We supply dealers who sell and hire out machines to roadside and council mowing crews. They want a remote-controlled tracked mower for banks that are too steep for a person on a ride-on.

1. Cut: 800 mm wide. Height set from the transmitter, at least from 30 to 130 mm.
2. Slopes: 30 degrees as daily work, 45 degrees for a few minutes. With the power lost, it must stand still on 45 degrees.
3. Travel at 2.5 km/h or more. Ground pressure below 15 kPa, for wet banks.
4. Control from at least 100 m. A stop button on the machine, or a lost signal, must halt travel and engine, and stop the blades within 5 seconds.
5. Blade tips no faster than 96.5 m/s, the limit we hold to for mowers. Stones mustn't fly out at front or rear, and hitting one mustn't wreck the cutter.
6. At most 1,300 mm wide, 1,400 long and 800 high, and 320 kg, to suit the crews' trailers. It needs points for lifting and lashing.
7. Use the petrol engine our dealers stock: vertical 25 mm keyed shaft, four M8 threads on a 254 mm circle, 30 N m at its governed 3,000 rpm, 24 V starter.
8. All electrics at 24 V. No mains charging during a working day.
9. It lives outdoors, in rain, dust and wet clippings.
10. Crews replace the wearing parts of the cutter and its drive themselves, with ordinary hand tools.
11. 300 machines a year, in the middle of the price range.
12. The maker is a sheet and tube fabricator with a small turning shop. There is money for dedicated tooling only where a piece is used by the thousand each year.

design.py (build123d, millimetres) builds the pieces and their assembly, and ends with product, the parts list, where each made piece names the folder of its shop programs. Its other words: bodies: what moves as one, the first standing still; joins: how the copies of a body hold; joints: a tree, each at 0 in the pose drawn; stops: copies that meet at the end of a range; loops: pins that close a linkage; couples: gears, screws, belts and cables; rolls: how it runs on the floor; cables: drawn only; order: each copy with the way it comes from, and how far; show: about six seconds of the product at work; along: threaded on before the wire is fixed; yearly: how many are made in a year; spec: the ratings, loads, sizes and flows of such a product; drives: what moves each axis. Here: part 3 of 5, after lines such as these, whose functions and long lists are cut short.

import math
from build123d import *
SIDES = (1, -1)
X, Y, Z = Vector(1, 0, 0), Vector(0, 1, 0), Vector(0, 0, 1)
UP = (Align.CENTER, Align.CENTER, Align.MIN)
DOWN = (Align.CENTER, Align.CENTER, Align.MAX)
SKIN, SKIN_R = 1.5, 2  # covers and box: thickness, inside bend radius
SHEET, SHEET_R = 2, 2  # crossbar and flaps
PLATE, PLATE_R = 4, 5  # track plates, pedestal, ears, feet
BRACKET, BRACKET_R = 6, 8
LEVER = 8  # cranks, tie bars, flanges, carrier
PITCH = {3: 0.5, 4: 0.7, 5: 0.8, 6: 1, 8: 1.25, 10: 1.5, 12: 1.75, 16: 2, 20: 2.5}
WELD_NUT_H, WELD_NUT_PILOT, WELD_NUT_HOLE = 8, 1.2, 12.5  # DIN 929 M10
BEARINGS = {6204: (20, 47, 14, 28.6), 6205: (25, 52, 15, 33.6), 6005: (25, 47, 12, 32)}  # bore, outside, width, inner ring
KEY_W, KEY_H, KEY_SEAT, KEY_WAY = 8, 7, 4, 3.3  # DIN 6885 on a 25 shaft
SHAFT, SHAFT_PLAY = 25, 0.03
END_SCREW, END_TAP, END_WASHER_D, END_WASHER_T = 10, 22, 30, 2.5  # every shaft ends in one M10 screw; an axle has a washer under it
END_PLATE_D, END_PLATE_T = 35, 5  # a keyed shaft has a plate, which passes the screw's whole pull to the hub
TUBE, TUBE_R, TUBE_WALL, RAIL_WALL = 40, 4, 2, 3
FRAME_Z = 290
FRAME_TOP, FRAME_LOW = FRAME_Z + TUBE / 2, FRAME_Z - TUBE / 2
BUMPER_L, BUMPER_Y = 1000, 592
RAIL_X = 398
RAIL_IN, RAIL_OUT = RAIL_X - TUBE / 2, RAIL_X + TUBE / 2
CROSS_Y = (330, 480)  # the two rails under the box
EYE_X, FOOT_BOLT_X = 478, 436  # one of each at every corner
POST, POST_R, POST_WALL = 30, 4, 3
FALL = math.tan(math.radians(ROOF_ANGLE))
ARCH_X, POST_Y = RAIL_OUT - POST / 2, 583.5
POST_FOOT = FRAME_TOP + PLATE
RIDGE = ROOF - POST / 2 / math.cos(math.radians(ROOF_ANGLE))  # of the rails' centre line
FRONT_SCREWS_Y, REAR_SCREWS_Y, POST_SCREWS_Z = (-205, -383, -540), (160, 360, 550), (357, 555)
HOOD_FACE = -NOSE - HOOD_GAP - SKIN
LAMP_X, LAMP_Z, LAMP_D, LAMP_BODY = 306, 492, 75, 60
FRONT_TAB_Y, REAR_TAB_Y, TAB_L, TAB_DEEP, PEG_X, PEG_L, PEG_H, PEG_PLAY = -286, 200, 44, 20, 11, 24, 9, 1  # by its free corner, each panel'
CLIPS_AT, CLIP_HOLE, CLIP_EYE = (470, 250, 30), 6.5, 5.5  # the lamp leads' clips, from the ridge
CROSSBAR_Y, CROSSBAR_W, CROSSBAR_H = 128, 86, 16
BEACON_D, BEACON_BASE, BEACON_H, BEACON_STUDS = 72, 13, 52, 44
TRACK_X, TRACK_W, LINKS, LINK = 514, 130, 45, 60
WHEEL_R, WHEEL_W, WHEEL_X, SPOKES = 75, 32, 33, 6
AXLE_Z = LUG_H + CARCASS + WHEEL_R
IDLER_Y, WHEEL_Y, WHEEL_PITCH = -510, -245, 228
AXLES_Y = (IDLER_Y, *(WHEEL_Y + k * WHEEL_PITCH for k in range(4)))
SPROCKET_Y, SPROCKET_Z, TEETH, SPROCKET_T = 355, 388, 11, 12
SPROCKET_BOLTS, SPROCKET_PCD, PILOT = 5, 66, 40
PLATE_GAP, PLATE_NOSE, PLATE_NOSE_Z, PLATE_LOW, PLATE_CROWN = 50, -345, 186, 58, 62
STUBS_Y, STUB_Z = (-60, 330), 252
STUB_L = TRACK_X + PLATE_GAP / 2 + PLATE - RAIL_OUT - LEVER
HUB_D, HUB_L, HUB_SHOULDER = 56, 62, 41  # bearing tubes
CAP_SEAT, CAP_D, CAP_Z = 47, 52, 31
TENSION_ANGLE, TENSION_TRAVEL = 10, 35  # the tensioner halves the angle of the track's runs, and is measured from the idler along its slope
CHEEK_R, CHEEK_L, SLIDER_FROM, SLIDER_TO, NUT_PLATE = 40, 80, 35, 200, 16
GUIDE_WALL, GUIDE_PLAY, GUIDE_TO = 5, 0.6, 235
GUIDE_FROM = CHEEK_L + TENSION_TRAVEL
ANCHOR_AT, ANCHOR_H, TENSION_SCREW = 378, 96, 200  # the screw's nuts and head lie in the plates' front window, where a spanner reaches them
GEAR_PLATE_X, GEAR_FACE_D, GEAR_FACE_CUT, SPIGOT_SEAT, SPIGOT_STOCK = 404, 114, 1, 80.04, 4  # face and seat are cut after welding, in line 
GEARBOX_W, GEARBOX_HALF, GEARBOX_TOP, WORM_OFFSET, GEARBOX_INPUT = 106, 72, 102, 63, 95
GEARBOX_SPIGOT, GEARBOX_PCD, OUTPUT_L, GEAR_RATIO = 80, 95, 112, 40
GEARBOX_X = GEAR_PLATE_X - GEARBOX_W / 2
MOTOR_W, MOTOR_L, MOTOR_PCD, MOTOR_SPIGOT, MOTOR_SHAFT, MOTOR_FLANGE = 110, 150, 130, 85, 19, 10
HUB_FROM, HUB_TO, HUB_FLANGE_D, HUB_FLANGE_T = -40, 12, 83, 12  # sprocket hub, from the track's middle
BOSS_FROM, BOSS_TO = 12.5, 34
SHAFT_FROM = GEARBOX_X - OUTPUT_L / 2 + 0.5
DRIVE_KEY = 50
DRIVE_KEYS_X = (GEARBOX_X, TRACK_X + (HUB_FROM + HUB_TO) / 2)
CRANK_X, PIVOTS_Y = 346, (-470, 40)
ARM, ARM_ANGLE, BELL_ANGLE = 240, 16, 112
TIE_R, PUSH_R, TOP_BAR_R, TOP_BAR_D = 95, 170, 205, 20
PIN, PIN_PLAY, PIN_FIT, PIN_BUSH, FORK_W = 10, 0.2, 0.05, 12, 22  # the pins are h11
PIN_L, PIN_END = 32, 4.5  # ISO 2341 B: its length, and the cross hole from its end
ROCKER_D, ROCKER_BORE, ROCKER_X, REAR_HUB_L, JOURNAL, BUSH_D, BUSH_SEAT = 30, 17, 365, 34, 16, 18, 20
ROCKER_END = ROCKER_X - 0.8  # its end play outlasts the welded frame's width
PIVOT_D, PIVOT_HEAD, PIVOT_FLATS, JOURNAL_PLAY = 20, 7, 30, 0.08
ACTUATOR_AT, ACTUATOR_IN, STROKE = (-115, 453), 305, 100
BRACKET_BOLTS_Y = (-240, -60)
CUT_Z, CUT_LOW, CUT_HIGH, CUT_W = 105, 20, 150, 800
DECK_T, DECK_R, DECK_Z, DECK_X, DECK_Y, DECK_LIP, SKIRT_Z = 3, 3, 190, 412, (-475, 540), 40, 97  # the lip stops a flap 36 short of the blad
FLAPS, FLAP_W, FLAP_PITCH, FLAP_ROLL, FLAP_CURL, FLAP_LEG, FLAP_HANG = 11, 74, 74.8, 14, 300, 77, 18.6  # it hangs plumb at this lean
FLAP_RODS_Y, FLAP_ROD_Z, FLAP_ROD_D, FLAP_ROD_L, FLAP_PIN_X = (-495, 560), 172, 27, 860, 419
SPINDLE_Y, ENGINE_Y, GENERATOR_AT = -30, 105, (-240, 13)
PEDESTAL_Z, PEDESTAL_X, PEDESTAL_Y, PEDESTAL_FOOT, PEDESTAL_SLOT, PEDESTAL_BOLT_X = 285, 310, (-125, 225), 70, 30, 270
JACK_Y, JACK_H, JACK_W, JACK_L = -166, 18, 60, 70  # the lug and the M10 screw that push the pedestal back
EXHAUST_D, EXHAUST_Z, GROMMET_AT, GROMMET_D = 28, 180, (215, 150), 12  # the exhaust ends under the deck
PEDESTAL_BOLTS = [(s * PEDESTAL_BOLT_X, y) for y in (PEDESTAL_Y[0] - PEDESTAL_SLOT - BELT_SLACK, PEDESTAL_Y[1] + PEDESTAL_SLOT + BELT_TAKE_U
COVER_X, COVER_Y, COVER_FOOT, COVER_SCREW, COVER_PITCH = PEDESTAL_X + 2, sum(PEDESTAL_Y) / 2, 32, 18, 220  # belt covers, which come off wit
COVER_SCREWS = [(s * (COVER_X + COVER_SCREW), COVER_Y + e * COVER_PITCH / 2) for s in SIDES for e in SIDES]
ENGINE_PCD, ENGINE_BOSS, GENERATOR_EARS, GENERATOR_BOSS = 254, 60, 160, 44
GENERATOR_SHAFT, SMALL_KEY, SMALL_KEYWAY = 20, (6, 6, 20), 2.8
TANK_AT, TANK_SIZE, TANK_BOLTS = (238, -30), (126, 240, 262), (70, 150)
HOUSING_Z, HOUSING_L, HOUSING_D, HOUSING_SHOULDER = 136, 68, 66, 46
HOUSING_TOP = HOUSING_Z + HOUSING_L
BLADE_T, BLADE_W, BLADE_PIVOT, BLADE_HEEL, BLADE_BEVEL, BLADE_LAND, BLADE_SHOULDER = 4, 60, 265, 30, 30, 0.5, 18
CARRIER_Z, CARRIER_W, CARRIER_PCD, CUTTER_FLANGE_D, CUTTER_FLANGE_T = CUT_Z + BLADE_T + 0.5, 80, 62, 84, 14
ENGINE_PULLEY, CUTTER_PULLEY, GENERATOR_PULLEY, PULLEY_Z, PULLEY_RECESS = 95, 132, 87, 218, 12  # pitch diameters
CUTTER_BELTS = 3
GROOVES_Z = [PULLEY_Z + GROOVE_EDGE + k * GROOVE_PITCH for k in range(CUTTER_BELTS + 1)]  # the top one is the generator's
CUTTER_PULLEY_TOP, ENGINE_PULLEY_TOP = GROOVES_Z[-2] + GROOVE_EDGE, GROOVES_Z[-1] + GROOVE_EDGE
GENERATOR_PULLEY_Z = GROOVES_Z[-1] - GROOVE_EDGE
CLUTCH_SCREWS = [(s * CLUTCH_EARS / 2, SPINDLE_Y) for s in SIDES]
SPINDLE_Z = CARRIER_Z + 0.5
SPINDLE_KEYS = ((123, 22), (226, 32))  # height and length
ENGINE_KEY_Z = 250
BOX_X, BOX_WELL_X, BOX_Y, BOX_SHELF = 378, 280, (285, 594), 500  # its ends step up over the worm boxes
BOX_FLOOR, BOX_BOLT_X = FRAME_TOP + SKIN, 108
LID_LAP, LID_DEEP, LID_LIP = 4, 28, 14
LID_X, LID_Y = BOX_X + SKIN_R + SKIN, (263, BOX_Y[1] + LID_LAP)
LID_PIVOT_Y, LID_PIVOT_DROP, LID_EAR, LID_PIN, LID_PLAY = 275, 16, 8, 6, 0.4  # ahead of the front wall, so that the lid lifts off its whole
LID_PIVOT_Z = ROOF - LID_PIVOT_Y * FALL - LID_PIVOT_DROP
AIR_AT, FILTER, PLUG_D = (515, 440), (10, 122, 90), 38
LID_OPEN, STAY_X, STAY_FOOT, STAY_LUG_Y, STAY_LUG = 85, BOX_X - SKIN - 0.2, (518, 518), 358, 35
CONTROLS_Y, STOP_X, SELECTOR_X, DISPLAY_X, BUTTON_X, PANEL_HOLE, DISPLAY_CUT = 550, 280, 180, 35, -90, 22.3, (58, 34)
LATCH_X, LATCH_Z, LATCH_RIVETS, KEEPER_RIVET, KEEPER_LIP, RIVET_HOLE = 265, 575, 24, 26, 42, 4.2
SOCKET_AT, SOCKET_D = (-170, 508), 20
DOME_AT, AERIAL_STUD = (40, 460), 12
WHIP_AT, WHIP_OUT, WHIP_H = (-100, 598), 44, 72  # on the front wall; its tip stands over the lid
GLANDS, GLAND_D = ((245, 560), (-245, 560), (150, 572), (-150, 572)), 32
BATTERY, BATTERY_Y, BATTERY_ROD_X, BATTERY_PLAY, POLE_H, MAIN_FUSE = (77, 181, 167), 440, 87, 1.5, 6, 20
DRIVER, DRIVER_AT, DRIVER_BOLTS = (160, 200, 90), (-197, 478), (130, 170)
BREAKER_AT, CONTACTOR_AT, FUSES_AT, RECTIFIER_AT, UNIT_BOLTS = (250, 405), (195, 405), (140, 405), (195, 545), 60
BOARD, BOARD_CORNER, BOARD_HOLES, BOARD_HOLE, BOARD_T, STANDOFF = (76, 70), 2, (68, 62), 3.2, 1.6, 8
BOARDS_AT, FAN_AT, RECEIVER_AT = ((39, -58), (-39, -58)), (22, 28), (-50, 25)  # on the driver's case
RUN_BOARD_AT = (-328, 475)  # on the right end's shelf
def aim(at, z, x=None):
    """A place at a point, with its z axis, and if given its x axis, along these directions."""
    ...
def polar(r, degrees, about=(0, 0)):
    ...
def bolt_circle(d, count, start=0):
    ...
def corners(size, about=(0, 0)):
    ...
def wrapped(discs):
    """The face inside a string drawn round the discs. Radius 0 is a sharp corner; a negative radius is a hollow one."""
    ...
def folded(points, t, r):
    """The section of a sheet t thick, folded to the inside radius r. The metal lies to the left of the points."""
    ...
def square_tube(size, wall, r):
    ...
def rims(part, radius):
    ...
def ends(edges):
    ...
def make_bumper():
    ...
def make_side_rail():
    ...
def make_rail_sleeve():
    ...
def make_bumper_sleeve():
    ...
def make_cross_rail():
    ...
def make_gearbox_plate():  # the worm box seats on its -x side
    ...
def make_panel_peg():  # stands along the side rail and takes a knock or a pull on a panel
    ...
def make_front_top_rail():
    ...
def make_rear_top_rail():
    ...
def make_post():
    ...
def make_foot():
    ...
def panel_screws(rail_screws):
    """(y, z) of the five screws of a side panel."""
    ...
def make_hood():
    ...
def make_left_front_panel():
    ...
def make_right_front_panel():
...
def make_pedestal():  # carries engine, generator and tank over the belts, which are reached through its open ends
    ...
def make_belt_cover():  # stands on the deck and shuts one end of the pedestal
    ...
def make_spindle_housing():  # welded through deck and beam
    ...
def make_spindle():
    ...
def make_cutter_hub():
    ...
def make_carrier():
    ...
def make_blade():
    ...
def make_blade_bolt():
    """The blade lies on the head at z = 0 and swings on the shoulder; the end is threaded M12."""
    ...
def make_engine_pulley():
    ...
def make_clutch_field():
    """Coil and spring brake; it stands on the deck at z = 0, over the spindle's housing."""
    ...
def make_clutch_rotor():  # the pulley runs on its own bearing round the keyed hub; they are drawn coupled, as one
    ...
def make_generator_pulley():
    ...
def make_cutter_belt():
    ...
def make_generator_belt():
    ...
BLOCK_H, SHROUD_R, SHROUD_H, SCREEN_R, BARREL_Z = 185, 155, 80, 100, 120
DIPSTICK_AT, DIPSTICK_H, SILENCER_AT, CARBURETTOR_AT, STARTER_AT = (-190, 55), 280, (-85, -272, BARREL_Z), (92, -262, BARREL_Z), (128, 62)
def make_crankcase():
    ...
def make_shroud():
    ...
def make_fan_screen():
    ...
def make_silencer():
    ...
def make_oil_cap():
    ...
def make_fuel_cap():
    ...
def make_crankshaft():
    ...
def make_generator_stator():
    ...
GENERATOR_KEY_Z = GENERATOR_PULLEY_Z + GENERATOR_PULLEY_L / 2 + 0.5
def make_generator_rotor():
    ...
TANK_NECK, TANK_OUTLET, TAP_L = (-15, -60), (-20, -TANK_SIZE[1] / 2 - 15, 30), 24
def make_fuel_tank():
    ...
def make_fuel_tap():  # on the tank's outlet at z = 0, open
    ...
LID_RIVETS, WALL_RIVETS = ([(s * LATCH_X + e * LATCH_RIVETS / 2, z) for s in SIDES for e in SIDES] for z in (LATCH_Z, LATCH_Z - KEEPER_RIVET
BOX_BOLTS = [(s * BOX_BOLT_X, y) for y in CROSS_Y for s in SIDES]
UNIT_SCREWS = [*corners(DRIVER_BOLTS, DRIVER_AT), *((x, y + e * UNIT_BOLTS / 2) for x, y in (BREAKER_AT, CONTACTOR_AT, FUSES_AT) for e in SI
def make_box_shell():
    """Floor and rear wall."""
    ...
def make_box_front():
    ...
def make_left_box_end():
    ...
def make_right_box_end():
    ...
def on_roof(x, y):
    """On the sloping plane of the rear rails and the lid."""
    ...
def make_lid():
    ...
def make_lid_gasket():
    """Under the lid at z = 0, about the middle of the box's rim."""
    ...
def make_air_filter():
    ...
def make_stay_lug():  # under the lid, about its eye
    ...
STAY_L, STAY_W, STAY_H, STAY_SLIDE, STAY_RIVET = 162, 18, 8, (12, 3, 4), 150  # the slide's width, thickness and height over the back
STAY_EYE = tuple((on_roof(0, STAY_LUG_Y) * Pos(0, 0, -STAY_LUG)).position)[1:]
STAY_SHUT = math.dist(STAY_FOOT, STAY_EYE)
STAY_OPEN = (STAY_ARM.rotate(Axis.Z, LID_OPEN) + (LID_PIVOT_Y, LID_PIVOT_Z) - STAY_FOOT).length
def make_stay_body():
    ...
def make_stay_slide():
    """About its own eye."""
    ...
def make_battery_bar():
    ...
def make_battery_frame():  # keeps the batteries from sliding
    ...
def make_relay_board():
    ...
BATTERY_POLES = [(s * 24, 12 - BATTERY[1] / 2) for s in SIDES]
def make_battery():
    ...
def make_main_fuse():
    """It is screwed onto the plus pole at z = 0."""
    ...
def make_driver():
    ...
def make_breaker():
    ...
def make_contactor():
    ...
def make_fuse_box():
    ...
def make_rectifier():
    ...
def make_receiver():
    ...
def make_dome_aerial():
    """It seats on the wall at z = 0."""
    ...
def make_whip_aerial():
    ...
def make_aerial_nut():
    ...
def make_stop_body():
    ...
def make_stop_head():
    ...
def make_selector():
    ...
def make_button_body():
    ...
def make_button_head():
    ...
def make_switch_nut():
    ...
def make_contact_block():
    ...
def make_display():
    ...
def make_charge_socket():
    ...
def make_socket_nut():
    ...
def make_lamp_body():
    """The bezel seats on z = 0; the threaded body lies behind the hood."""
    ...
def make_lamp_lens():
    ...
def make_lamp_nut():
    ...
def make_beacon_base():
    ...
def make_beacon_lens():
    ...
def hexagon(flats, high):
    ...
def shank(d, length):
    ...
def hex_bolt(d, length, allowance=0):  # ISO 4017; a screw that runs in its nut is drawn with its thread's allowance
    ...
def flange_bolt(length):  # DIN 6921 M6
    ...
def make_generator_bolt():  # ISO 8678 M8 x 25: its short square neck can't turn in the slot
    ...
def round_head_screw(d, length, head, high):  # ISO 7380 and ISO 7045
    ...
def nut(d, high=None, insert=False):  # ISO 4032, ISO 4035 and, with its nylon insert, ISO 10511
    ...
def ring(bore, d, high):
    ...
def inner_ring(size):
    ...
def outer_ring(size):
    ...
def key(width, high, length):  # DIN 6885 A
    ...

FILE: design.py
def flanged_bush(bore, d, length, flange):
    with BuildPart() as bush:
        Cylinder(flange / 2, 1, align=UP)
        Cylinder(d / 2 + 0.02, length - 1, align=DOWN)  # a press fit in its reamed seat
        Hole(bore / 2 + 0.02)
    return bush.part


def clevis_pin(d, length, head, high, hole, end):  # ISO 2341 B
    with BuildPart() as pin:
        Cylinder(head / 2, high, align=UP)
        Cylinder(d / 2, length, align=DOWN)
        chamfer(ends(pin.edges().filter_by(GeomType.CIRCLE)), 0.8)
        with Locations(aim((0, 0, end - length), X)):
            Hole(hole / 2)
    return pin.part


def split_pin(d, through):  # ISO 1234, opened; it passes along z through a pin at the origin whose axis is y
    wire, half = 0.3 * d, through / 2
    with BuildPart() as pin:
        with BuildSketch(Plane.XZ):
            with Locations((0, half + 0.8 * d)):
                Circle(0.9 * d)
                Circle(0.9 * d - wire, mode=Mode.SUBTRACT)
            Polygon((wire, half + wire / 2), (-wire, half + wire / 2), (-wire, -half), (-2 * d, -half - 0.5 * d), (-2 * d, -half - 0.5 * d - wire), (0, -half - wire),
                    (2 * d, -half - 0.5 * d - wire), (2 * d, -half - 0.5 * d), (wire, -half), align=None)
        extrude(amount=wire, both=True)
    return pin.part


def make_spring_pin():  # ISO 8752
    with BuildPart() as pin:
        add(round_tube(FLAP_PIN, FLAP_PIN - 2, 40))
        chamfer(rims(pin, FLAP_PIN / 2), 0.5)
        Box(FLAP_PIN, 0.6, 40, align=(Align.MIN, Align.CENTER, Align.CENTER), mode=Mode.SUBTRACT)
    return pin.part


def make_shoulder_screw():  # ISO 7379 10 x 10, M8
    with BuildPart() as screw:
        Cylinder(PIN / 2, 10, align=UP)
        with Locations((0, 0, 10)):
            Cylinder(16 / 2, 7, align=UP)
        with BuildSketch(Plane.XY.offset(17)):
            RegularPolygon(5 / 2, 6, major_radius=False)
        extrude(amount=-4.2, mode=Mode.SUBTRACT)
        add(shank(8, 13))
    return screw.part


def make_circlip():  # DIN 471 16 x 1
    inner = CLIP_GROOVE / 2
    with BuildPart() as clip:
        with BuildSketch():
            with Locations((0, 0.4)):
                Circle(inner + 1.8)
            with Locations((0, -inner - 1)):
                Rectangle(10, 4.4)
            Circle(inner, mode=Mode.SUBTRACT)
            Rectangle(3.3, 2 * inner, align=(Align.CENTER, Align.MAX), mode=Mode.SUBTRACT)
            with Locations((3.3, -inner - 1.5), (-3.3, -inner - 1.5)):
                Circle(1.7 / 2, mode=Mode.SUBTRACT)
        extrude(amount=1)
    return clip.part


def make_eye_bolt():  # the eye of DIN 580 M10 on a long shank
    with BuildPart() as bolt:
        add(shank(10, 55))
        Cylinder(25 / 2, 3.6, align=UP)
        with Locations((0, 0, 3.6)):
            Cone(12.2, 2.8, 4.4, align=UP)
        with Locations(aim((0, 0, 22.5), Y)):
            Torus(17.5, 5)
    return bolt.part


def make_tube_plug():
    with BuildPart() as plug:
        with BuildSketch():
            RectangleRounded(TUBE, TUBE, TUBE_R)
        extrude(amount=5)
        fillet(plug.edges().group_by(Axis.Z)[-1], 2)
        with BuildSketch():
            add(square_tube(TUBE - 2 * TUBE_WALL, 1.6, TUBE_R - TUBE_WALL))
        extrude(amount=-13)
    return plug.part


def make_shaft_plug():
    """Its head lies on the wall at z = 0."""
    with BuildPart() as plug:
        with BuildSketch(Plane.XZ):
            r = PLUG_D / 2
            Polygon((0, 0), (r - 1.3, 0), (r - 1.3, -4), (r - 0.5, -4), (r + 0.4, -SKIN), (r - 0.1, -SKIN), (r - 0.1, 0), (r + 2.5, 0), (r + 2, 1.4), (0, 1.4), align=None)
        revolve(axis=Axis.Z)
    return plug.part


def make_grommet():
    """Its collar lies on the plate at z = 0."""
    with BuildPart() as grommet:
        with BuildSketch(Plane.XZ):
            r = GROMMET_D / 2
            Polygon((r - 1.3, 1.6), (r - 1.3, -PLATE - 3), (r - 0.5, -PLATE - 3), (r + 0.3, -PLATE), (r - 0.1, -PLATE), (r - 0.1, 0), (r + 1.5, 0), (r + 1, 1.6), align=None)
        revolve(axis=Axis.Z)
    return grommet.part


def make_deck_nut():
    with BuildPart() as body:
        add(hexagon(17, WELD_NUT_H))
        Cylinder((WELD_NUT_HOLE - 0.1) / 2, WELD_NUT_PILOT, align=DOWN)
        Hole(10 / 2)
    return body.part


def make_gland_nut():
    with BuildPart() as body:
        add(hexagon(41, 7))
        Hole(GLAND_D / 2)
    return body.part


def make_gland():  # the rubber insert that grips its cables is left out of the bore
    with BuildPart() as gland:
        add(hexagon(38, 6))
        Cylinder(35 / 2, 18, align=UP)
        fillet(gland.edges().group_by(Axis.Z)[-1], 3)
        add(shank(GLAND_D, 10))
        Hole(25 / 2)
    return gland.part


def make_cable_clip():
    """Its barbed stem goes into a 3 mm wall below z = 0; the lead runs along y."""
    with BuildPart() as clip:
        Cylinder(11 / 2, 2, align=UP)
        Cylinder(CLIP_HOLE / 2 - 0.1, POST_WALL, align=DOWN)
        with Locations((0, 0, -POST_WALL)):
            Cone(2, CLIP_HOLE / 2 + 0.35, 4, align=DOWN)
        Box(4, 12, 8, align=DOWN, mode=Mode.SUBTRACT)
        with Locations(aim(Z * CLIP_EYE, Y)):
            Cylinder(4, 8)
            Cylinder(2.5, 8, mode=Mode.SUBTRACT)
    return clip.part


def rivet(grip):
    with BuildPart() as body:
        Cylinder(4 / 2, grip, align=DOWN)
        with Locations(aim((0, 0, 0), Z), aim((0, 0, -grip), -Z)):
            Cone(3.5, 1.5, 2.2, align=UP)
    return body.part


def make_standoff():
    with BuildPart() as standoff:
        with BuildSketch():
            RegularPolygon(5.5 / 2, 6, major_radius=False)
        extrude(amount=STANDOFF)
        add(shank(3, 6))
        with Locations((0, 0, STANDOFF)):
            Hole(3 / 2, depth=6)
    return standoff.part


# Rubber draw latch, shut: the bracket's back on z = 0, its pin along y, the strap toward +x
LATCH_T, LATCH_PIN, LATCH_STALK, LATCH_BALL = 1.5, 9, 8, 14


def make_latch_bracket():
    with BuildPart() as bracket:
        with BuildSketch(Plane.XZ):
            add(wrapped([(-8, 0, 0), (8, 0, 0), (0, LATCH_PIN, 5)]))
        extrude(amount=8, both=True)
        Box(30, 13, 30, align=UP, mode=Mode.SUBTRACT)
        with BuildSketch():
            RectangleRounded(20, LATCH_RIVETS + 10, 3)
            with Locations([(0, e * LATCH_RIVETS / 2) for e in SIDES]):
                Circle(RIVET_HOLE / 2, mode=Mode.SUBTRACT)
        extrude(amount=LATCH_T)
        with Locations(aim(Z * LATCH_PIN, Y)):
            Cylinder(4 / 2, 17)
    return bracket.part


def make_latch_strap():
    ball = KEEPER_LIP + 5.3  # it pulls on the keeper
    with BuildPart() as strap:
        with Locations(aim(Z * LATCH_PIN, X)):
            Cylinder(LATCH_STALK / 2, ball + 14, align=UP)
        with Locations((ball, 0, LATCH_PIN)):
            Sphere(LATCH_BALL / 2)
        with Locations(aim((ball + 14, 0, LATCH_PIN), Y)):
            Cylinder(5, 22)  # grip
        with Locations(aim(Z * LATCH_PIN, Y)):
            Cylinder(6.5, 12.6)
            Hole(4.1 / 2)
    return strap.part


def make_latch_keeper():
    with BuildPart() as keeper:
        with BuildSketch(Plane.XZ):
            add(folded([(KEEPER_RIVET - 5, -LID_LAP), (KEEPER_LIP, -LID_LAP), (KEEPER_LIP, LATCH_PIN + 3), (KEEPER_LIP + 3, LATCH_PIN + 8)], LATCH_T, 1))
        extrude(amount=LATCH_RIVETS / 2 + 5, both=True)
        with BuildSketch(Plane.YZ):
            with Locations((0, LATCH_PIN + 10)):
                SlotCenterToCenter(20, LATCH_STALK + 0.5, rotation=90)
        extrude(amount=2 * KEEPER_LIP, mode=Mode.SUBTRACT)
        with Locations([(KEEPER_RIVET, e * LATCH_RIVETS / 2) for e in SIDES]):
            Hole(RIVET_HOLE / 2)
    return keeper.part

# ---- Places. Left comes before right, front before rear.
ENDS = (-1, 1)
QUARTERS = [(s, e) for s in SIDES for e in ENDS]
SLOPE = Vector(0, *polar(1, TENSION_ANGLE))
AXLES = [Vector(s * TRACK_X, y, AXLE_Z) for s in SIDES for y in AXLES_Y]
AXLE_ENDS = [aim(at, e * X, Z) for at in AXLES for e in SIDES]
DRIVE_AXES = [aim((0, SPROCKET_Y, SPROCKET_Z), s * X, (0, *polar(1, SPROCKET_PHASE))) for s in SIDES]  # z is the distance from the middle
SPROCKETS = [axis * Pos(0, 0, TRACK_X) for axis in DRIVE_AXES]
MOTORS = [aim((s * GEARBOX_X, SPROCKET_Y - GEARBOX_INPUT, SPROCKET_Z + WORM_OFFSET), -Y, X) for s in SIDES]
TIE_PINS = [polar(TIE_R, BELL_ANGLE - ARM_ANGLE, (y, FRAME_Z)) for y in PIVOTS_Y]
PUSH_PIN, TOP_BAR_AT = (polar(r, BELL_ANGLE - ARM_ANGLE, (PIVOTS_Y[0], FRAME_Z)) for r in (PUSH_R, TOP_BAR_R))
PUSH = (Vector(0, *PUSH_PIN) - Vector(0, *ACTUATOR_AT)).normalized()
TIE_FACE = CRANK_X - LEVER / 2 - 1.2
LIFT_PINS = [aim((s * (CRANK_X + FORK_W / 2), *at), s * X, Z) for s in SIDES for at in (*DECK_PINS, PUSH_PIN, ACTUATOR_AT)]
FLAP_AT = [((k - (FLAPS - 1) / 2) * FLAP_PITCH, y, FLAP_ROD_Z) for y in FLAP_RODS_Y for k in range(FLAPS)]
SPINDLE, ENGINE = Location((0, SPINDLE_Y, 0), (0, 0, 30)), Pos(0, ENGINE_Y, 0)  # z is the height above the floor
GENERATOR = Location((*GENERATOR_AT, 0), (0, 0, GENERATOR_ANGLE))
ON_PEDESTAL = Pos(0, 0, PEDESTAL_Z)
BLADES = [SPINDLE * Rot(0, 0, turn) * Pos(BLADE_PIVOT, 0, CUT_Z) for turn in (0, 180)]
LATCHES = [aim((s * LATCH_X, LID_Y[1], LATCH_Z), Y, -Z) for s in SIDES]
LID_WASHER = 1.6
LID_PINS = [aim((s * (LID_X + LID_WASHER), LID_PIVOT_Y, LID_PIVOT_Z), s * X, Z) for s in SIDES]
STAY_WAY = (Vector(0, *STAY_EYE) - Vector(0, *STAY_FOOT)).normalized()
STAY = aim((STAY_X, *STAY_FOOT), -X, STAY_WAY)
STAY_PINS = [aim((STAY_X - STAY_SLIDE[2], *STAY_EYE), X, Z), aim((BOX_X, *STAY_FOOT), X, Z)]
FRONT_RAILS = [aim((s * ARCH_X, 0, RIDGE), (0, -FALL, 1), -X) for s in SIDES]
GLAND_PLACES = [aim((x, BOX_Y[0], z), -Y) for x, z in GLANDS]
POLES = [Vector(s * BATTERY[0] / 2 + x, BATTERY_Y + y, BOX_FLOOR + BATTERY[2] + POLE_H) for s in SIDES for x, y in BATTERY_POLES]  # plus, link, link, minus
SWITCHES = [on_roof(x, CONTROLS_Y) for x in (STOP_X, SELECTOR_X, BUTTON_X)]
LAMPS = [aim((s * LAMP_X, HOOD_FACE, LAMP_Z), -Y) for s in SIDES]
BEACON = on_roof(0, CROSSBAR_Y) * Pos(0, 0, SHEET)
ON_DRIVER = Pos(*DRIVER_AT, BOX_FLOOR + DRIVER[2])
BOARDS = [*(ON_DRIVER * Pos(*p, STANDOFF) for p in BOARDS_AT), Pos(*RUN_BOARD_AT, BOX_SHELF + SKIN + STANDOFF)]  # lift, cutter, run
SOCKET = aim((SOCKET_AT[0], BOX_Y[1], SOCKET_AT[1]), Y)
AERIALS = [aim((DOME_AT[0], BOX_Y[1], DOME_AT[1]), Y), aim((WHIP_AT[0], BOX_Y[0], WHIP_AT[1]), -Y, X)]
TANK = Pos(*TANK_AT, PEDESTAL_Z)
TAP = TANK * aim(TANK_OUTLET, -Y, X)
JACK = aim((0, JACK_Y - LEVER, DECK_Z + JACK_H), -Y, X)


def up(z):
    return Pos(0, 0, z)


def down(z):
    """At that height, looking down."""
    return aim((0, 0, z), -Z, X)


def tensioner(side, along):
    return aim(Vector(side * TRACK_X, IDLER_Y, AXLE_Z) + SLOPE * along, SLOPE, X)


def keyed(z, d=SHAFT, depth=KEY_SEAT):
    return aim((d / 2 - depth, 0, z), X, Z)


def across(z):
    """A split pin in the cross hole at that height."""
    return aim((0, 0, z), X, Y)


WHEEL_ENDS = [end * up(WHEEL_X + WHEEL_HUB_TOP) for end in AXLE_ENDS]
SHAFT_ENDS = [*(axis * end for axis in DRIVE_AXES for end in (down(GEARBOX_X - OUTPUT_L / 2), up(TRACK_X + HUB_TO + BEARINGS[6005][2]))),
              SPINDLE * down(CARRIER_Z), SPINDLE * up(CUTTER_PULLEY_TOP - PULLEY_RECESS), ENGINE * down(PULLEY_Z + PULLEY_RECESS), GENERATOR * down(GENERATOR_PULLEY_Z)]

if __name__ == "__main__":
    def at(piece, places):
        return [place * piece for place in places]

    lock_m6, lock_m8, lock_m10 = (nut(d, insert=True) for d in (6, 8, 10))
    m8x20, m8x55, panel_screw = hex_bolt(8, 20), hex_bolt(8, 55), flange_bolt(35)
    assembly = Compound(children=[
        *at(make_bumper(), [Pos(0, e * BUMPER_Y, FRAME_Z) for e in ENDS]),  # Bumper
        *at(make_side_rail(), [Pos(s * RAIL_X, 0, FRAME_Z) for s in SIDES]),  # Side rail
        *at(make_cross_rail(), [Pos(0, y, FRAME_Z) for y in CROSS_Y]),  # Cross rail
        *at(make_gearbox_plate(), [aim((s * (GEAR_PLATE_X - GEAR_FACE_CUT + LEVER / 2), SPROCKET_Y, SPROCKET_Z), Z, s * X) for s in SIDES]),  # Gearbox plate
        *at(make_panel_peg(), [Pos(s * (face - PEG_X), y, FRAME_TOP) for s in SIDES for face, y in ((RAIL_OUT + SKIN, FRONT_TAB_Y), (RAIL_OUT, REAR_TAB_Y))]),  # Panel peg
        *at(make_rail_sleeve(), [Pos(s * RAIL_X, y, FRAME_TOP) for s in SIDES for y in BRACKET_BOLTS_Y]),  # Rail sleeve
        *at(make_bumper_sleeve(), [Pos(s * x, e * BUMPER_Y, FRAME_TOP) for x in (EYE_X, FOOT_BOLT_X) for s, e in QUARTERS] + [Pos(*p, FRAME_TOP) for p in BOX_BOLTS]),  # Bumper sleeve

        *at(make_tube_plug(), [aim((s * BUMPER_L / 2, e * BUMPER_Y, FRAME_Z), s * X, Y) for s, e in QUARTERS] + [aim((s * (RAIL_OUT + LEVER + STUB_L), y, STUB_Z), s * X, Y) for s in SIDES for y in STUBS_Y]),  # Tube plug
        *at(make_eye_bolt(), [aim((s * EYE_X, e * BUMPER_Y, FRAME_TOP), Z, Y) for s, e in QUARTERS]),  # Eye bolt
        *at(lock_m10, [aim((s * EYE_X, e * BUMPER_Y, FRAME_LOW), -Z) for s, e in QUARTERS]),  # Eye nut
        *at(make_foot(), [aim((s * FOOT_BOLT_X, e * BUMPER_Y, FRAME_TOP + PLATE / 2), s * e * Z, s * X) for s, e in QUARTERS]),  # Foot
        *at(make_post(), [aim((s * ARCH_X, e * POST_Y, POST_FOOT), e * Y, -e * X) for s, e in QUARTERS]),  # Post
        *at(make_front_top_rail(), FRONT_RAILS),  # Front top rail
        *at(make_rear_top_rail(), [aim((s * ARCH_X, 0, RIDGE), (0, FALL, 1), X) for s in SIDES]),  # Rear top rail
        *at(make_cable_clip(), [rail * Pos(0, y) * down(-POST / 2) for rail in FRONT_RAILS for y in CLIPS_AT]),  # Cable clip
        *at(m8x55, [Pos(s * FOOT_BOLT_X, e * BUMPER_Y, POST_FOOT) for s, e in QUARTERS]),  # Foot bolt
        *at(lock_m8, [aim((s * FOOT_BOLT_X, e * BUMPER_Y, FRAME_LOW), -Z) for s, e in QUARTERS]),  # Foot nut
        Location((0, 0, 0)) * make_hood(),  # Hood-1
        Pos(RAIL_OUT + SKIN, 0, 0) * make_left_front_panel(),  # Left front panel-1
        Pos(-RAIL_OUT - SKIN, 0, 0) * make_right_front_panel(),  # Right front panel-1
        Pos(RAIL_OUT, 0, 0) * make_left_rear_panel(),  # Left rear panel-1
        Pos(-RAIL_OUT, 0, 0) * make_right_rear_panel(),  # Right rear panel-1
        *at(panel_screw, [aim((s * (RAIL_OUT + skins * SKIN), *p), s * X) for s in SIDES for skins, row in ((2, FRONT_SCREWS_Y), (1, REAR_SCREWS_Y)) for p in panel_screws(row)]),  # Panel screw
        on_roof(0, CROSSBAR_Y) * make_crossbar(),  # Crossbar-1
        *at(panel_screw, [on_roof(s * ARCH_X, CROSSBAR_Y) * up(SHEET) for s in SIDES]),  # Crossbar screw
        BEACON * make_beacon_base(),  # Beacon base-1
        BEACON * make_beacon_lens(),  # Beacon lens-1
        *at(nut(4, insert=True), [BEACON * Pos(s * BEACON_STUDS / 2, 0) * down(-SHEET) for s in SIDES]),  # Beacon nut
        *at(make_lamp_body(), LAMPS),  # Lamp body
        *at(make_lamp_lens(), LAMPS),  # Lamp lens
        *at(make_lamp_nut(), [lamp * down(-SKIN) for lamp in LAMPS]),  # Lamp nut

        *at(make_outer_track_plate(), [Pos(s * (TRACK_X + (PLATE_GAP + PLATE) / 2), 0, 0) for s in SIDES]),  # Outer track plate
        *at(make_inner_track_plate(), [Pos(s * (TRACK_X - (PLATE_GAP + PLATE) / 2), 0, 0) for s in SIDES]),  # Inner track plate
        *at(make_stub(), [aim((s * (RAIL_OUT + LEVER), y, STUB_Z), s * X, Y) for s in SIDES for y in STUBS_Y]),  # Stub
        *at(make_stub_flange(), [Pos(s * (RAIL_OUT + LEVER / 2), y, FRAME_Z) for s in SIDES for y in STUBS_Y]),  # Stub flange
        *at(make_gusset(), [aim((s * (RAIL_OUT + LEVER), y + e * (TUBE + PLATE) / 2, STUB_Z), Z, s * X) for s in SIDES for y in STUBS_Y for e in ENDS]),  # Gusset
        *at(make_bearing_tube(), AXLE_ENDS[::2]),  # Bearing tube
        *at(make_axle(), AXLE_ENDS[::2]),  # Axle
        *at(outer_ring(6204), [end * down(HUB_L / 2) for end in AXLE_ENDS]),  # Wheel bearing outer
        *at(inner_ring(6204), [end * down(HUB_L / 2) for end in AXLE_ENDS]),  # Wheel bearing inner
        *at(make_wheel(), [end * up(WHEEL_X) for end in AXLE_ENDS]),  # Wheel
        *at(ring(10.5, END_WASHER_D, END_WASHER_T), WHEEL_ENDS),  # End washer
        *at(make_end_plate(), SHAFT_ENDS),  # End plate
        *at(hex_bolt(END_SCREW, 20), [end * up(END_WASHER_T) for end in WHEEL_ENDS] + [end * up(END_PLATE_T) for end in SHAFT_ENDS]),  # End screw
        *at(make_cap(), [end * up(WHEEL_X + CAP_Z) for end in AXLE_ENDS] + [place * up(BOSS_TO) for place in SPROCKETS]),  # Cap
        *at(make_guide_bar(), [tensioner(s, GUIDE_FROM) * Pos(0, e * (GUIDE_BORE + GUIDE_WALL) / 2) for s in SIDES for e in SIDES]),  # Guide bar
        *at(make_guide_side(), [tensioner(s, GUIDE_FROM) * Pos(e * (GUIDE_BORE + PLATE) / 2, 0) for s in SIDES for e in SIDES]),  # Guide side
        *at(make_anchor(), [tensioner(s, ANCHOR_AT) for s in SIDES]),  # Anchor
        *at(make_slider(), [tensioner(s, SLIDER_FROM) for s in SIDES]),  # Slider
        *at(make_nut_plate(), [tensioner(s, SLIDER_TO) for s in SIDES]),  # Nut plate
        *at(make_idler_cheek(), [aim((s * TRACK_X + e * (TUBE + PLATE) / 2, IDLER_Y, AXLE_Z), X, SLOPE) for s in SIDES for e in SIDES]),  # Idler cheek
        *at(hex_bolt(16, TENSION_SCREW, 0.04), [tensioner(s, ANCHOR_AT + LEVER + 0.1) for s in SIDES]),  # Tension screw
        *at(nut(16, 8), [tensioner(s, ANCHOR_AT - 0.1 - 8 * k) for s in SIDES for k in (1, 2)]),  # Thrust nut
        *at(make_track(), [Pos(s * TRACK_X, 0, 0) for s in SIDES]),  # Track

        *at(make_worm_box(), [aim((s * GEARBOX_X, SPROCKET_Y, SPROCKET_Z), -X, -Y) for s in SIDES]),  # Worm box
        *at(make_worm_wheel(), [axis * up(GEARBOX_X) for axis in DRIVE_AXES]),  # Worm wheel
        *at(make_worm(), MOTORS),  # Worm
        *at(make_motor_stator(), MOTORS),  # Motor stator
        *at(make_motor_rotor(), MOTORS),  # Motor rotor
        *at(make_motor_brake(), [motor * up(MOTOR_L) for motor in MOTORS]),  # Motor brake
        *at(m8x20, [motor * Pos(*p, MOTOR_FLANGE) for motor in MOTORS for p in bolt_circle(MOTOR_PCD, 4, 45)]),  # Motor screw
        *at(m8x20, [aim((s * (GEAR_PLATE_X - GEAR_FACE_CUT + LEVER), SPROCKET_Y + y, SPROCKET_Z + z), s * X) for s in SIDES for y, z in bolt_circle(GEARBOX_PCD, 4, 45)]),  # Worm box screw
        *at(make_drive_shaft(), [axis * up(SHAFT_FROM) for axis in DRIVE_AXES]),  # Drive shaft
        *at(key(KEY_W, KEY_H, DRIVE_KEY), [axis * keyed(x) for axis in DRIVE_AXES for x in DRIVE_KEYS_X]),  # Drive key
        *at(make_drive_spacer(), [axis * up(GEARBOX_X + OUTPUT_L / 2) for axis in DRIVE_AXES]),  # Drive spacer
        *at(make_sprocket_hub(), SPROCKETS),  # Sprocket hub
        *at(make_sprocket(), SPROCKETS),  # Sprocket
        *at(round_head_screw(8, 25, 14, 4.4), [place * Pos(*p, SPROCKET_T / 2) for place in SPROCKETS for p in bolt_circle(SPROCKET_PCD, SPROCKET_BOLTS)]),  # Sprocket screw
        *at(make_sprocket_boss(), [place * up(BOSS_FROM) for place in SPROCKETS]),  # Sprocket boss
        *at(outer_ring(6005), [place * up(HUB_TO) for place in SPROCKETS]),  # Sprocket bearing outer
        *at(inner_ring(6005), [place * up(HUB_TO) for place in SPROCKETS]),  # Sprocket bearing inner

        aim((0, PIVOTS_Y[0], FRAME_Z), X) * make_rocker_shaft(),  # Rocker shaft-1
        aim((0, *TOP_BAR_AT), X) * make_top_bar(),  # Top bar-1
        *at(make_front_crank(), [Location((s * CRANK_X, PIVOTS_Y[0], FRAME_Z), (-ARM_ANGLE, 0, 0)) for s in SIDES]),  # Front crank
        *at(make_rear_crank(), [Location((s * CRANK_X, PIVOTS_Y[1], FRAME_Z), (-ARM_ANGLE, 0, 0)) for s in SIDES]),  # Rear crank
        *at(make_crank_hub(), [aim((s * (ROCKER_X - REAR_HUB_L / 2), PIVOTS_Y[1], FRAME_Z), X) for s in SIDES]),  # Crank hub
        *at(flanged_bush(JOURNAL, BUSH_D, 17, 24), [aim((s * x, y, FRAME_Z), s * e * X) for s in SIDES for x, y, e in ((ROCKER_END, PIVOTS_Y[0], 1), (ROCKER_X, PIVOTS_Y[1], 1), (ROCKER_X - REAR_HUB_L, PIVOTS_Y[1], -1))]),  # Pivot bush
        *at(make_pivot_pin(), [aim((s * RAIL_OUT, y, FRAME_Z), s * X, Y) for s in SIDES for y in PIVOTS_Y]),  # Pivot pin
        *at(nut(PIVOT_D, 10), [aim((s * RAIL_IN, y, FRAME_Z), -s * X, Y) for s in SIDES for y in PIVOTS_Y]),  # Pivot nut
        *at(make_circlip(), [aim((s * (RAIL_OUT - CLIP_AT - 0.05), PIVOTS_Y[1], FRAME_Z), -s * X) for s in SIDES]),  # Circlip
        *at(make_tie_bar(), [Pos(s * (TIE_FACE - LEVER / 2), (TIE_PINS[0][0] + TIE_PINS[1][0]) / 2, TIE_PINS[0][1]) for s in SIDES]),  # Tie bar
        *at(flanged_bush(PIN, PIN_BUSH, 7, 18), [aim((s * TIE_FACE, *p), s * X) for s in SIDES for p in TIE_PINS]),  # Tie bush
        *at(make_shoulder_screw(), [aim((s * (CRANK_X - LEVER / 2), *p), -s * X) for s in SIDES for p in TIE_PINS]),  # Tie screw
        *at(nut(8, 4), [aim((s * (CRANK_X + LEVER / 2), *p), s * X) for s in SIDES for p in TIE_PINS]),  # Tie nut
        Pos(RAIL_X, 0, FRAME_TOP) * make_left_actuator_bracket(),  # Left actuator bracket-1
        Pos(-RAIL_X, 0, FRAME_TOP) * make_right_actuator_bracket(),  # Right actuator bracket-1
        *at(hex_bolt(8, 60), [Pos(s * RAIL_X, y, FRAME_TOP + BRACKET) for s in SIDES for y in BRACKET_BOLTS_Y]),  # Bracket bolt
        *at(lock_m8, [aim((s * RAIL_X, y, FRAME_LOW), -Z) for s in SIDES for y in BRACKET_BOLTS_Y]),  # Bracket nut
        *at(make_actuator_housing(), [aim((s * CRANK_X, *ACTUATOR_AT), PUSH, X.cross(PUSH)) for s in SIDES]),  # Actuator housing
        *at(make_actuator_rod(), [aim((s * CRANK_X, *PUSH_PIN), -PUSH, X.cross(PUSH)) for s in SIDES]),  # Actuator rod
        *at(ring(PIN + 0.04, PIN_BUSH + 0.04, LEVER), [aim((s * CRANK_X - LEVER / 2, *p), X) for s in SIDES for p in DECK_PINS]),  # Deck bush
        *at(clevis_pin(PIN - PIN_FIT, PIN_L, 18, 4, 3.2, PIN_END), LIFT_PINS),  # Lift pin
        *at(ring(10.5, 20, 2), [pin * down(-FORK_W) for pin in LIFT_PINS]),  # Lift washer
        *at(split_pin(3.2, PIN), [pin * across(PIN_END - PIN_L) for pin in LIFT_PINS]),  # Lift split pin

        up(DECK_Z) * make_deck(),  # Deck-1
        Pos(0, SPINDLE_Y, DECK_Z - DECK_T) * make_spindle_beam(),  # Spindle beam-1
        *at(make_flap_stop(), [Location((0, y, DECK_Z), (0, 0, 180 * (y > 0))) for y in FLAP_RODS_Y]),  # Flap stop
        *at(make_deck_lug(), [Pos(s * CRANK_X + e * (FORK_W - BRACKET) / 2, *p) for s in SIDES for p in DECK_PINS for e in SIDES]),  # Deck lug
        *at(make_flap_ear(), [Location((s * (DECK_X + PLATE / 2), y, FLAP_ROD_Z), (0, 0, 180 * (y > 0))) for y in FLAP_RODS_Y for s in SIDES]),  # Flap ear
        *at(m8x20, [aim((s * (DECK_X + PLATE), *p), s * X) for s in SIDES for p in EAR_HOLES]),  # Ear bolt
        *at(lock_m8, [aim((s * (DECK_X - DECK_T), *p), -s * X) for s in SIDES for p in EAR_HOLES]),  # Ear nut
        *at(make_flap_rod(), [aim((0, y, FLAP_ROD_Z), X, Z) for y in FLAP_RODS_Y]),  # Flap rod
        *at(make_spring_pin(), [Pos(s * FLAP_PIN_X, y, FLAP_ROD_Z) for y in FLAP_RODS_Y for s in SIDES]),  # Rod pin
        *at(make_flap(), [Location(p, (0, 0, 180 * (p[1] > 0))) * Rot(-FLAP_HANG, 0, 0) for p in FLAP_AT]),  # Flap
        Pos(0, SPINDLE_Y, HOUSING_Z + HOUSING_L / 2) * make_spindle_housing(),  # Spindle housing-1
        *at(outer_ring(6205), [SPINDLE * up(HOUSING_Z), SPINDLE * down(HOUSING_TOP)]),  # Spindle bearing outer
        *at(inner_ring(6205), [SPINDLE * up(HOUSING_Z), SPINDLE * down(HOUSING_TOP)]),  # Spindle bearing inner
        SPINDLE * up(SPINDLE_Z) * make_spindle(),  # Spindle-1
        SPINDLE * keyed(SPINDLE_KEYS[0][0]) * key(KEY_W, KEY_H, SPINDLE_KEYS[0][1]),  # Hub key-1
        *at(key(KEY_W, KEY_H, SPINDLE_KEYS[1][1]), [SPINDLE * keyed(SPINDLE_KEYS[1][0]), ENGINE * keyed(ENGINE_KEY_Z)]),  # Pulley key
        SPINDLE * up(CARRIER_Z) * make_cutter_hub(),  # Cutter hub-1
        SPINDLE * up(CARRIER_Z) * make_carrier(),  # Carrier-1
        *at(hex_bolt(10, 20), [SPINDLE * Pos(*p) * down(CARRIER_Z) for p in bolt_circle(CARRIER_PCD, 4, 45)]),  # Carrier screw
        *at(make_blade(), BLADES),  # Blade
        *at(make_blade_bolt(), BLADES),  # Blade bolt
        *at(nut(12, insert=True), [blade * up(CARRIER_Z + LEVER - CUT_Z) for blade in BLADES]),  # Blade nut
        Pos(0, SPINDLE_Y, DECK_Z) * make_clutch_field(),  # Clutch field-1
        SPINDLE * up(PULLEY_Z) * make_clutch_rotor(),  # Clutch rotor-1
        *at(hex_bolt(10, 16), [Pos(*p, DECK_Z + PLATE) for p in CLUTCH_SCREWS]),  # Clutch screw
        ON_PEDESTAL * make_pedestal(),  # Pedestal-1
        ON_PEDESTAL * Pos(*GROMMET_AT) * make_grommet(),  # Grommet-1
        Pos(0, JACK_Y, DECK_Z + JACK_H) * make_jack_lug(),  # Jack lug-1
        JACK * up(JACK_Y - LEVER - PEDESTAL_Y[0] + JACK_L) * hex_bolt(10, JACK_L),  # Jack screw-1
        JACK * nut(10),  # Jack nut-1
        *at(ring(10.5, 20, 2), [Pos(*p, DECK_Z + PLATE) for p in PEDESTAL_BOLTS]),  # Pedestal washer
        *at(hex_bolt(10, 20), [Pos(*p, DECK_Z + PLATE + 2) for p in PEDESTAL_BOLTS]),  # Pedestal bolt
        *at(make_deck_nut(), [Pos(*p) * down(DECK_Z - DECK_T) for p in DECK_NUTS]),  # Deck nut
        *at(make_belt_cover(), [aim((s * COVER_X, COVER_Y, DECK_Z), Z, s * X) for s in SIDES]),  # Belt cover
        *at(hex_bolt(10, 16), [Pos(*p, DECK_Z + SKIN) for p in COVER_SCREWS]),  # Cover screw
        ENGINE * ON_PEDESTAL * make_crankcase(),  # Crankcase-1
        ENGINE * ON_PEDESTAL * make_shroud(),  # Engine shroud-1
        ENGINE * up(PEDESTAL_Z + BLOCK_H + SHROUD_H) * make_fan_screen(),  # Fan screen-1
        ENGINE * ON_PEDESTAL * make_silencer(),  # Silencer-1
        ENGINE * Pos(*DIPSTICK_AT, PEDESTAL_Z + DIPSTICK_H) * make_oil_cap(),  # Oil cap-1
        ENGINE * ON_PEDESTAL * make_crankshaft(),  # Crankshaft-1
        *at(m8x20, [Pos(*p) * down(PEDESTAL_Z - PLATE) for p in ENGINE_BOLTS]),  # Engine screw
        ENGINE * up(PULLEY_Z) * make_engine_pulley(),  # Engine pulley-1
        *at(make_cutter_belt(), [ENGINE * aim((0, 0, z), Z, -Y) for z in GROOVES_Z[:CUTTER_BELTS]]),  # Cutter belt
        GENERATOR * ON_PEDESTAL * make_generator_stator(),  # Generator stator-1
        GENERATOR * ON_PEDESTAL * make_generator_rotor(),  # Generator rotor-1
        GENERATOR * keyed(GENERATOR_KEY_Z, GENERATOR_SHAFT, 3.5) * key(*SMALL_KEY),  # Generator key-1
        GENERATOR * up(GENERATOR_PULLEY_Z) * make_generator_pulley(),  # Generator pulley-1
        ENGINE * Location((0, 0, GROOVES_Z[-1]), (0, 0, GENERATOR_ANGLE)) * make_generator_belt(),  # Generator belt-1
        *at(make_generator_bolt(), [GENERATOR * Pos(0, s * GENERATOR_EARS / 2) * down(PEDESTAL_Z - PLATE) for s in SIDES]),  # Generator bolt
        *at(lock_m8, [Pos(*p, PEDESTAL_Z + 10) for p in GENERATOR_BOLTS]),  # Generator nut
        TANK * make_fuel_tank(),  # Fuel tank-1
        TANK * Pos(*TANK_NECK, TANK_SIZE[2] + 8) * make_fuel_cap(),  # Fuel cap-1
        TAP * make_fuel_tap(),  # Fuel tap-1
        *at(flange_bolt(16), [Pos(*p) * down(PEDESTAL_Z - PLATE) for p in corners(TANK_BOLTS, TANK_AT)]),  # Tank screw

        Location((0, 0, 0)) * make_box_shell(),  # Box shell-1
        Pos(0, BOX_Y[0], 0) * make_box_front(),  # Box front-1
        Location((0, 0, 0)) * make_left_box_end(),  # Left box end-1
        Location((0, 0, 0)) * make_right_box_end(),  # Right box end-1
        *at(m8x55, [Pos(*p, BOX_FLOOR) for p in BOX_BOLTS]),  # Box bolt
        *at(lock_m8, [Pos(*p) * down(FRAME_LOW) for p in BOX_BOLTS]),  # Box nut
        *at(make_gland(), GLAND_PLACES),  # Gland
        *at(make_gland_nut(), [gland * down(-SKIN) for gland in GLAND_PLACES]),  # Gland nut
        SOCKET * make_charge_socket(),  # Charge socket-1
        SOCKET * down(-SKIN) * make_socket_nut(),  # Socket nut-1
        AERIALS[0] * make_dome_aerial(),  # Dome aerial-1
        AERIALS[1] * make_whip_aerial(),  # Whip aerial-1
        *at(make_aerial_nut(), [aerial * down(-SKIN) for aerial in AERIALS]),  # Aerial nut
        *at(make_shaft_plug(), [aim((s * (BOX_WELL_X - SKIN), SPROCKET_Y, SPROCKET_Z), -s * X) for s in SIDES]),  # Shaft plug
        *at(make_air_filter(), [Pos(s * (BOX_WELL_X + FILTER[0] / 2), *AIR_AT) for s in SIDES]),  # Air filter
        Location((0, 0, 0)) * make_lid(),  # Lid-1
        on_roof(0, sum(BOX_Y) / 2) * up(-SKIN) * make_lid_gasket(),  # Lid gasket-1
        *at(clevis_pin(LID_PIN, 12, 10, 2, 1.6, 3.2), LID_PINS + STAY_PINS),  # Lid pin
        *at(ring(6.4, 12, LID_WASHER), [pin * down(-z) for z in (LID_WASHER + SKIN + 0.2, 0) for pin in LID_PINS]),  # Lid washer
        *at(split_pin(1.6, LID_PIN), [pin * across(3.2 - 12) for pin in LID_PINS + STAY_PINS]),  # Lid split pin
        on_roof(STAY_X - sum(STAY_SLIDE[1:]) - 0.2 - PLATE / 2, STAY_LUG_Y) * up(-STAY_LUG) * make_stay_lug(),  # Stay lug-1
        STAY * make_stay_body(),  # Stay body-1
        STAY * Pos(STAY_SHUT, 0) * make_stay_slide(),  # Stay slide-1
        *at(make_latch_bracket(), LATCHES),  # Latch bracket
        *at(make_latch_strap(), LATCHES),  # Latch strap
        *at(make_latch_keeper(), LATCHES),  # Latch keeper
        *at(rivet(LATCH_T + SKIN), [aim((x, y + LATCH_T, z), Y) for y, row in ((LID_Y[1], LID_RIVETS), (BOX_Y[1], WALL_RIVETS)) for x, z in row]),  # Latch rivet
        SWITCHES[0] * make_stop_body(),  # Stop body-1
        SWITCHES[0] * make_stop_head(),  # Stop head-1
        SWITCHES[1] * make_selector(),  # Selector-1
        SWITCHES[2] * make_button_body(),  # Button body-1
        SWITCHES[2] * make_button_head(),  # Button head-1
        *at(make_switch_nut(), [switch * down(-SKIN) for switch in SWITCHES]),  # Switch nut
        SWITCHES[0] * make_contact_block(),  # Stop contacts-1
        SWITCHES[1] * make_contact_block(),  # Selector contacts-1
        SWITCHES[2] * make_contact_block(),  # Button contacts-1
        on_roof(DISPLAY_X, CONTROLS_Y) * make_display(),  # Display-1
        *at(make_battery(), [Pos(s * BATTERY[0] / 2, BATTERY_Y, BOX_FLOOR) for s in SIDES]),  # Battery
        Pos(POLES[0]) * make_main_fuse(),  # Main fuse-1
        Pos(0, BATTERY_Y, BOX_FLOOR) * make_battery_frame(),  # Battery frame-1
        Pos(0, BATTERY_Y, BOX_FLOOR + BATTERY[2]) * make_battery_bar(),  # Battery bar-1
        *at(shank(6, 200), [Pos(s * BATTERY_ROD_X, BATTERY_Y, FRAME_TOP + 188) for s in SIDES]),  # Battery rod
        *at(lock_m6, [Pos(s * BATTERY_ROD_X, BATTERY_Y) * end for s in SIDES for end in (down(FRAME_TOP), up(BOX_FLOOR + BATTERY[2] + PLATE))]),  # Battery nut
        Pos(*DRIVER_AT, BOX_FLOOR) * make_driver(),  # Motor driver-1
        Pos(*BREAKER_AT, BOX_FLOOR) * make_breaker(),  # Breaker-1
        Pos(*CONTACTOR_AT, BOX_FLOOR) * make_contactor(),  # Contactor-1
        Pos(*FUSES_AT, BOX_FLOOR) * make_fuse_box(),  # Fuse box-1
        Location((*RECTIFIER_AT, BOX_FLOOR), (0, 0, 90)) * make_rectifier(),  # Rectifier-1
        *at(round_head_screw(5, 12, 9.5, 2.75), [Pos(*p) * down(FRAME_TOP) for p in UNIT_SCREWS]),  # Unit screw
        *at(make_standoff(), [board * Pos(*p, -STANDOFF) for board in BOARDS for p in corners(BOARD_HOLES)]),  # Standoff
        *at(nut(3), [Pos(*p) * down(BOX_SHELF) for p in corners(BOARD_HOLES, RUN_BOARD_AT)]),  # Standoff nut
        *at(make_relay_board(), BOARDS),  # Relay board
        *at(round_head_screw(3, 6, 5.7, 1.65), [board * Pos(*p, BOARD_T) for board in BOARDS for p in corners(BOARD_HOLES)]),  # Board screw

        ON_DRIVER * Pos(*RECEIVER_AT) * make_receiver(),  # Receiver-1
    ])


# ---- The product
def copies(name, *numbers):
    return [f"{name}-{k}" for k in numbers]


def run(name, last, first=1):
    return copies(name, *range(first, last + 1))


def share(name, each, k):
    """The copies of the k-th side or station, counted from 1."""
    return run(name, each * k, each * (k - 1) + 1)


def made(name, finish, material="mild steel S235", **more):
    return {name: {"folder": name.lower().replace(" ", "_"), "material": material, "finish": finish, **more}}


def bought(name, sold_as, finish=None, material=None, grams=None, **more):
    known = {"finish": finish, "material": material, "grams": grams}
    return {name: {"bought": sold_as, **{word: value for word, value in known.items() if value}, **more}}


def thread(male, d, start, end, pitch=None):
    return {"male": male, "d": d, "pitch": pitch or PITCH[d], "from": list(start), "to": list(end)}


def put(names, way=Z, travel=40, **more):
    return {"put": [names] if isinstance(names, str) else names, "from": list(Vector(way).normalized()), "travel": travel, **more}


def moved(names, *moves):
    return {"put": [names] if isinstance(names, str) else names, "path": [list(move) for move in moves]}


def group(name, first, *steps):
    return {"group": name, "steps": [{"put": [first] if isinstance(first, str) else first}, *steps]}


def hinge(name, on, moves, at, axis, **more):
    return {"name": name, "type": "hinge", "on": on, "moves": moves, "at": list(at), "axis": list(axis), **more}


def slide(name, on, moves, at, axis, travel, **more):
    return {"name": name, "type": "slide", "on": on, "moves": moves, "at": list(at), "axis": list(axis), "range": travel, **more}


def lift_angle(cut):
    return ARM_ANGLE - math.degrees(math.asin(math.sin(math.radians(ARM_ANGLE)) - (cut - CUT_Z) / ARM))


def stroke(cut):
    """How far the actuator's rod moves from where it is drawn, to reach that cutting height."""
    return math.dist(ACTUATOR_AT, polar(PUSH_R, BELL_ANGLE - ARM_ANGLE + lift_angle(cut), (PIVOTS_Y[0], FRAME_Z))) - math.dist(ACTUATOR_AT, PUSH_PIN)


YELLOW, BLACK, GLOSS = "#f5b800 paint", "black paint", "#26282c paint"
# The engine is ordered with an automatic choke, a fuel solenoid on its run input, and a shielded silencer whose down pipe holds a spark arrester.
ENGINE_UNIT = "vertical-shaft petrol motor, one cylinder, 452 cc, 16 hp, governed at 3000 rpm, 24 V electric start, 24 V run input, oil pump, oil switch, fuel pump, 25 mm shaft"
MOTOR_UNIT = "brushless motor 24 V 1000 W 3000 rpm, 110 frame, Hall sensors, with a spring-applied brake 4 N m, 24 V 0.8 A, and its release lever"
WORM_UNIT = "worm gearbox reducer size 63, 40:1, sealed, 25 mm hollow shaft"
CLUTCH_UNIT = f"electromagnetic blade clutch 80 N m, 24 V 2.5 A, with spring-applied brake 10 N m, 25 mm keyed bore, pulley {CUTTER_BELTS} x SPZ {CUTTER_PULLEY}"
ACTUATOR_UNIT = f"electric linear actuator 24 V, 1500 N, 6 mm/s, stroke {STROKE}, {ACTUATOR_IN} drawn in, fork ends, end switches"
GENERATOR_UNIT = "brushless generator 28 V 1500 W"
LATCH_UNIT, STOP_UNIT = "rubber draw latch 75, with its bracket", "emergency stop button 22 mm, 40 mm head, twist release, 2 NC"
LAMP_UNIT, BEACON_UNIT, BUTTON_UNIT = "LED head lamp 24 V 10 W, 75 mm bezel", "amber LED beacon 24 V 3 W", "push button 22 mm, red, momentary, 1 NO and 1 NC"
TANK_UNIT = "fuel tank 6 litres with 1 litre of air over them, weighted pick-up, tap, and a cap with one-way vent and roll-over valve"
SOCKET_UNIT, SELECTOR_UNIT = "charging socket 20 mm, 2 pins, 10 A", "selector switch 22 mm, off and on, 2 poles, 10 A"
STAY_UNIT = f"telescopic lid stay, {STAY_SHUT:.0f} to {STAY_OPEN:.0f}, latches when drawn out, holds 700 N both ways"
SWITCH_THREAD = [thread(True, 22, (0, 0, -0.5), (0, 0, -13), 1.5)]

pieces = {}
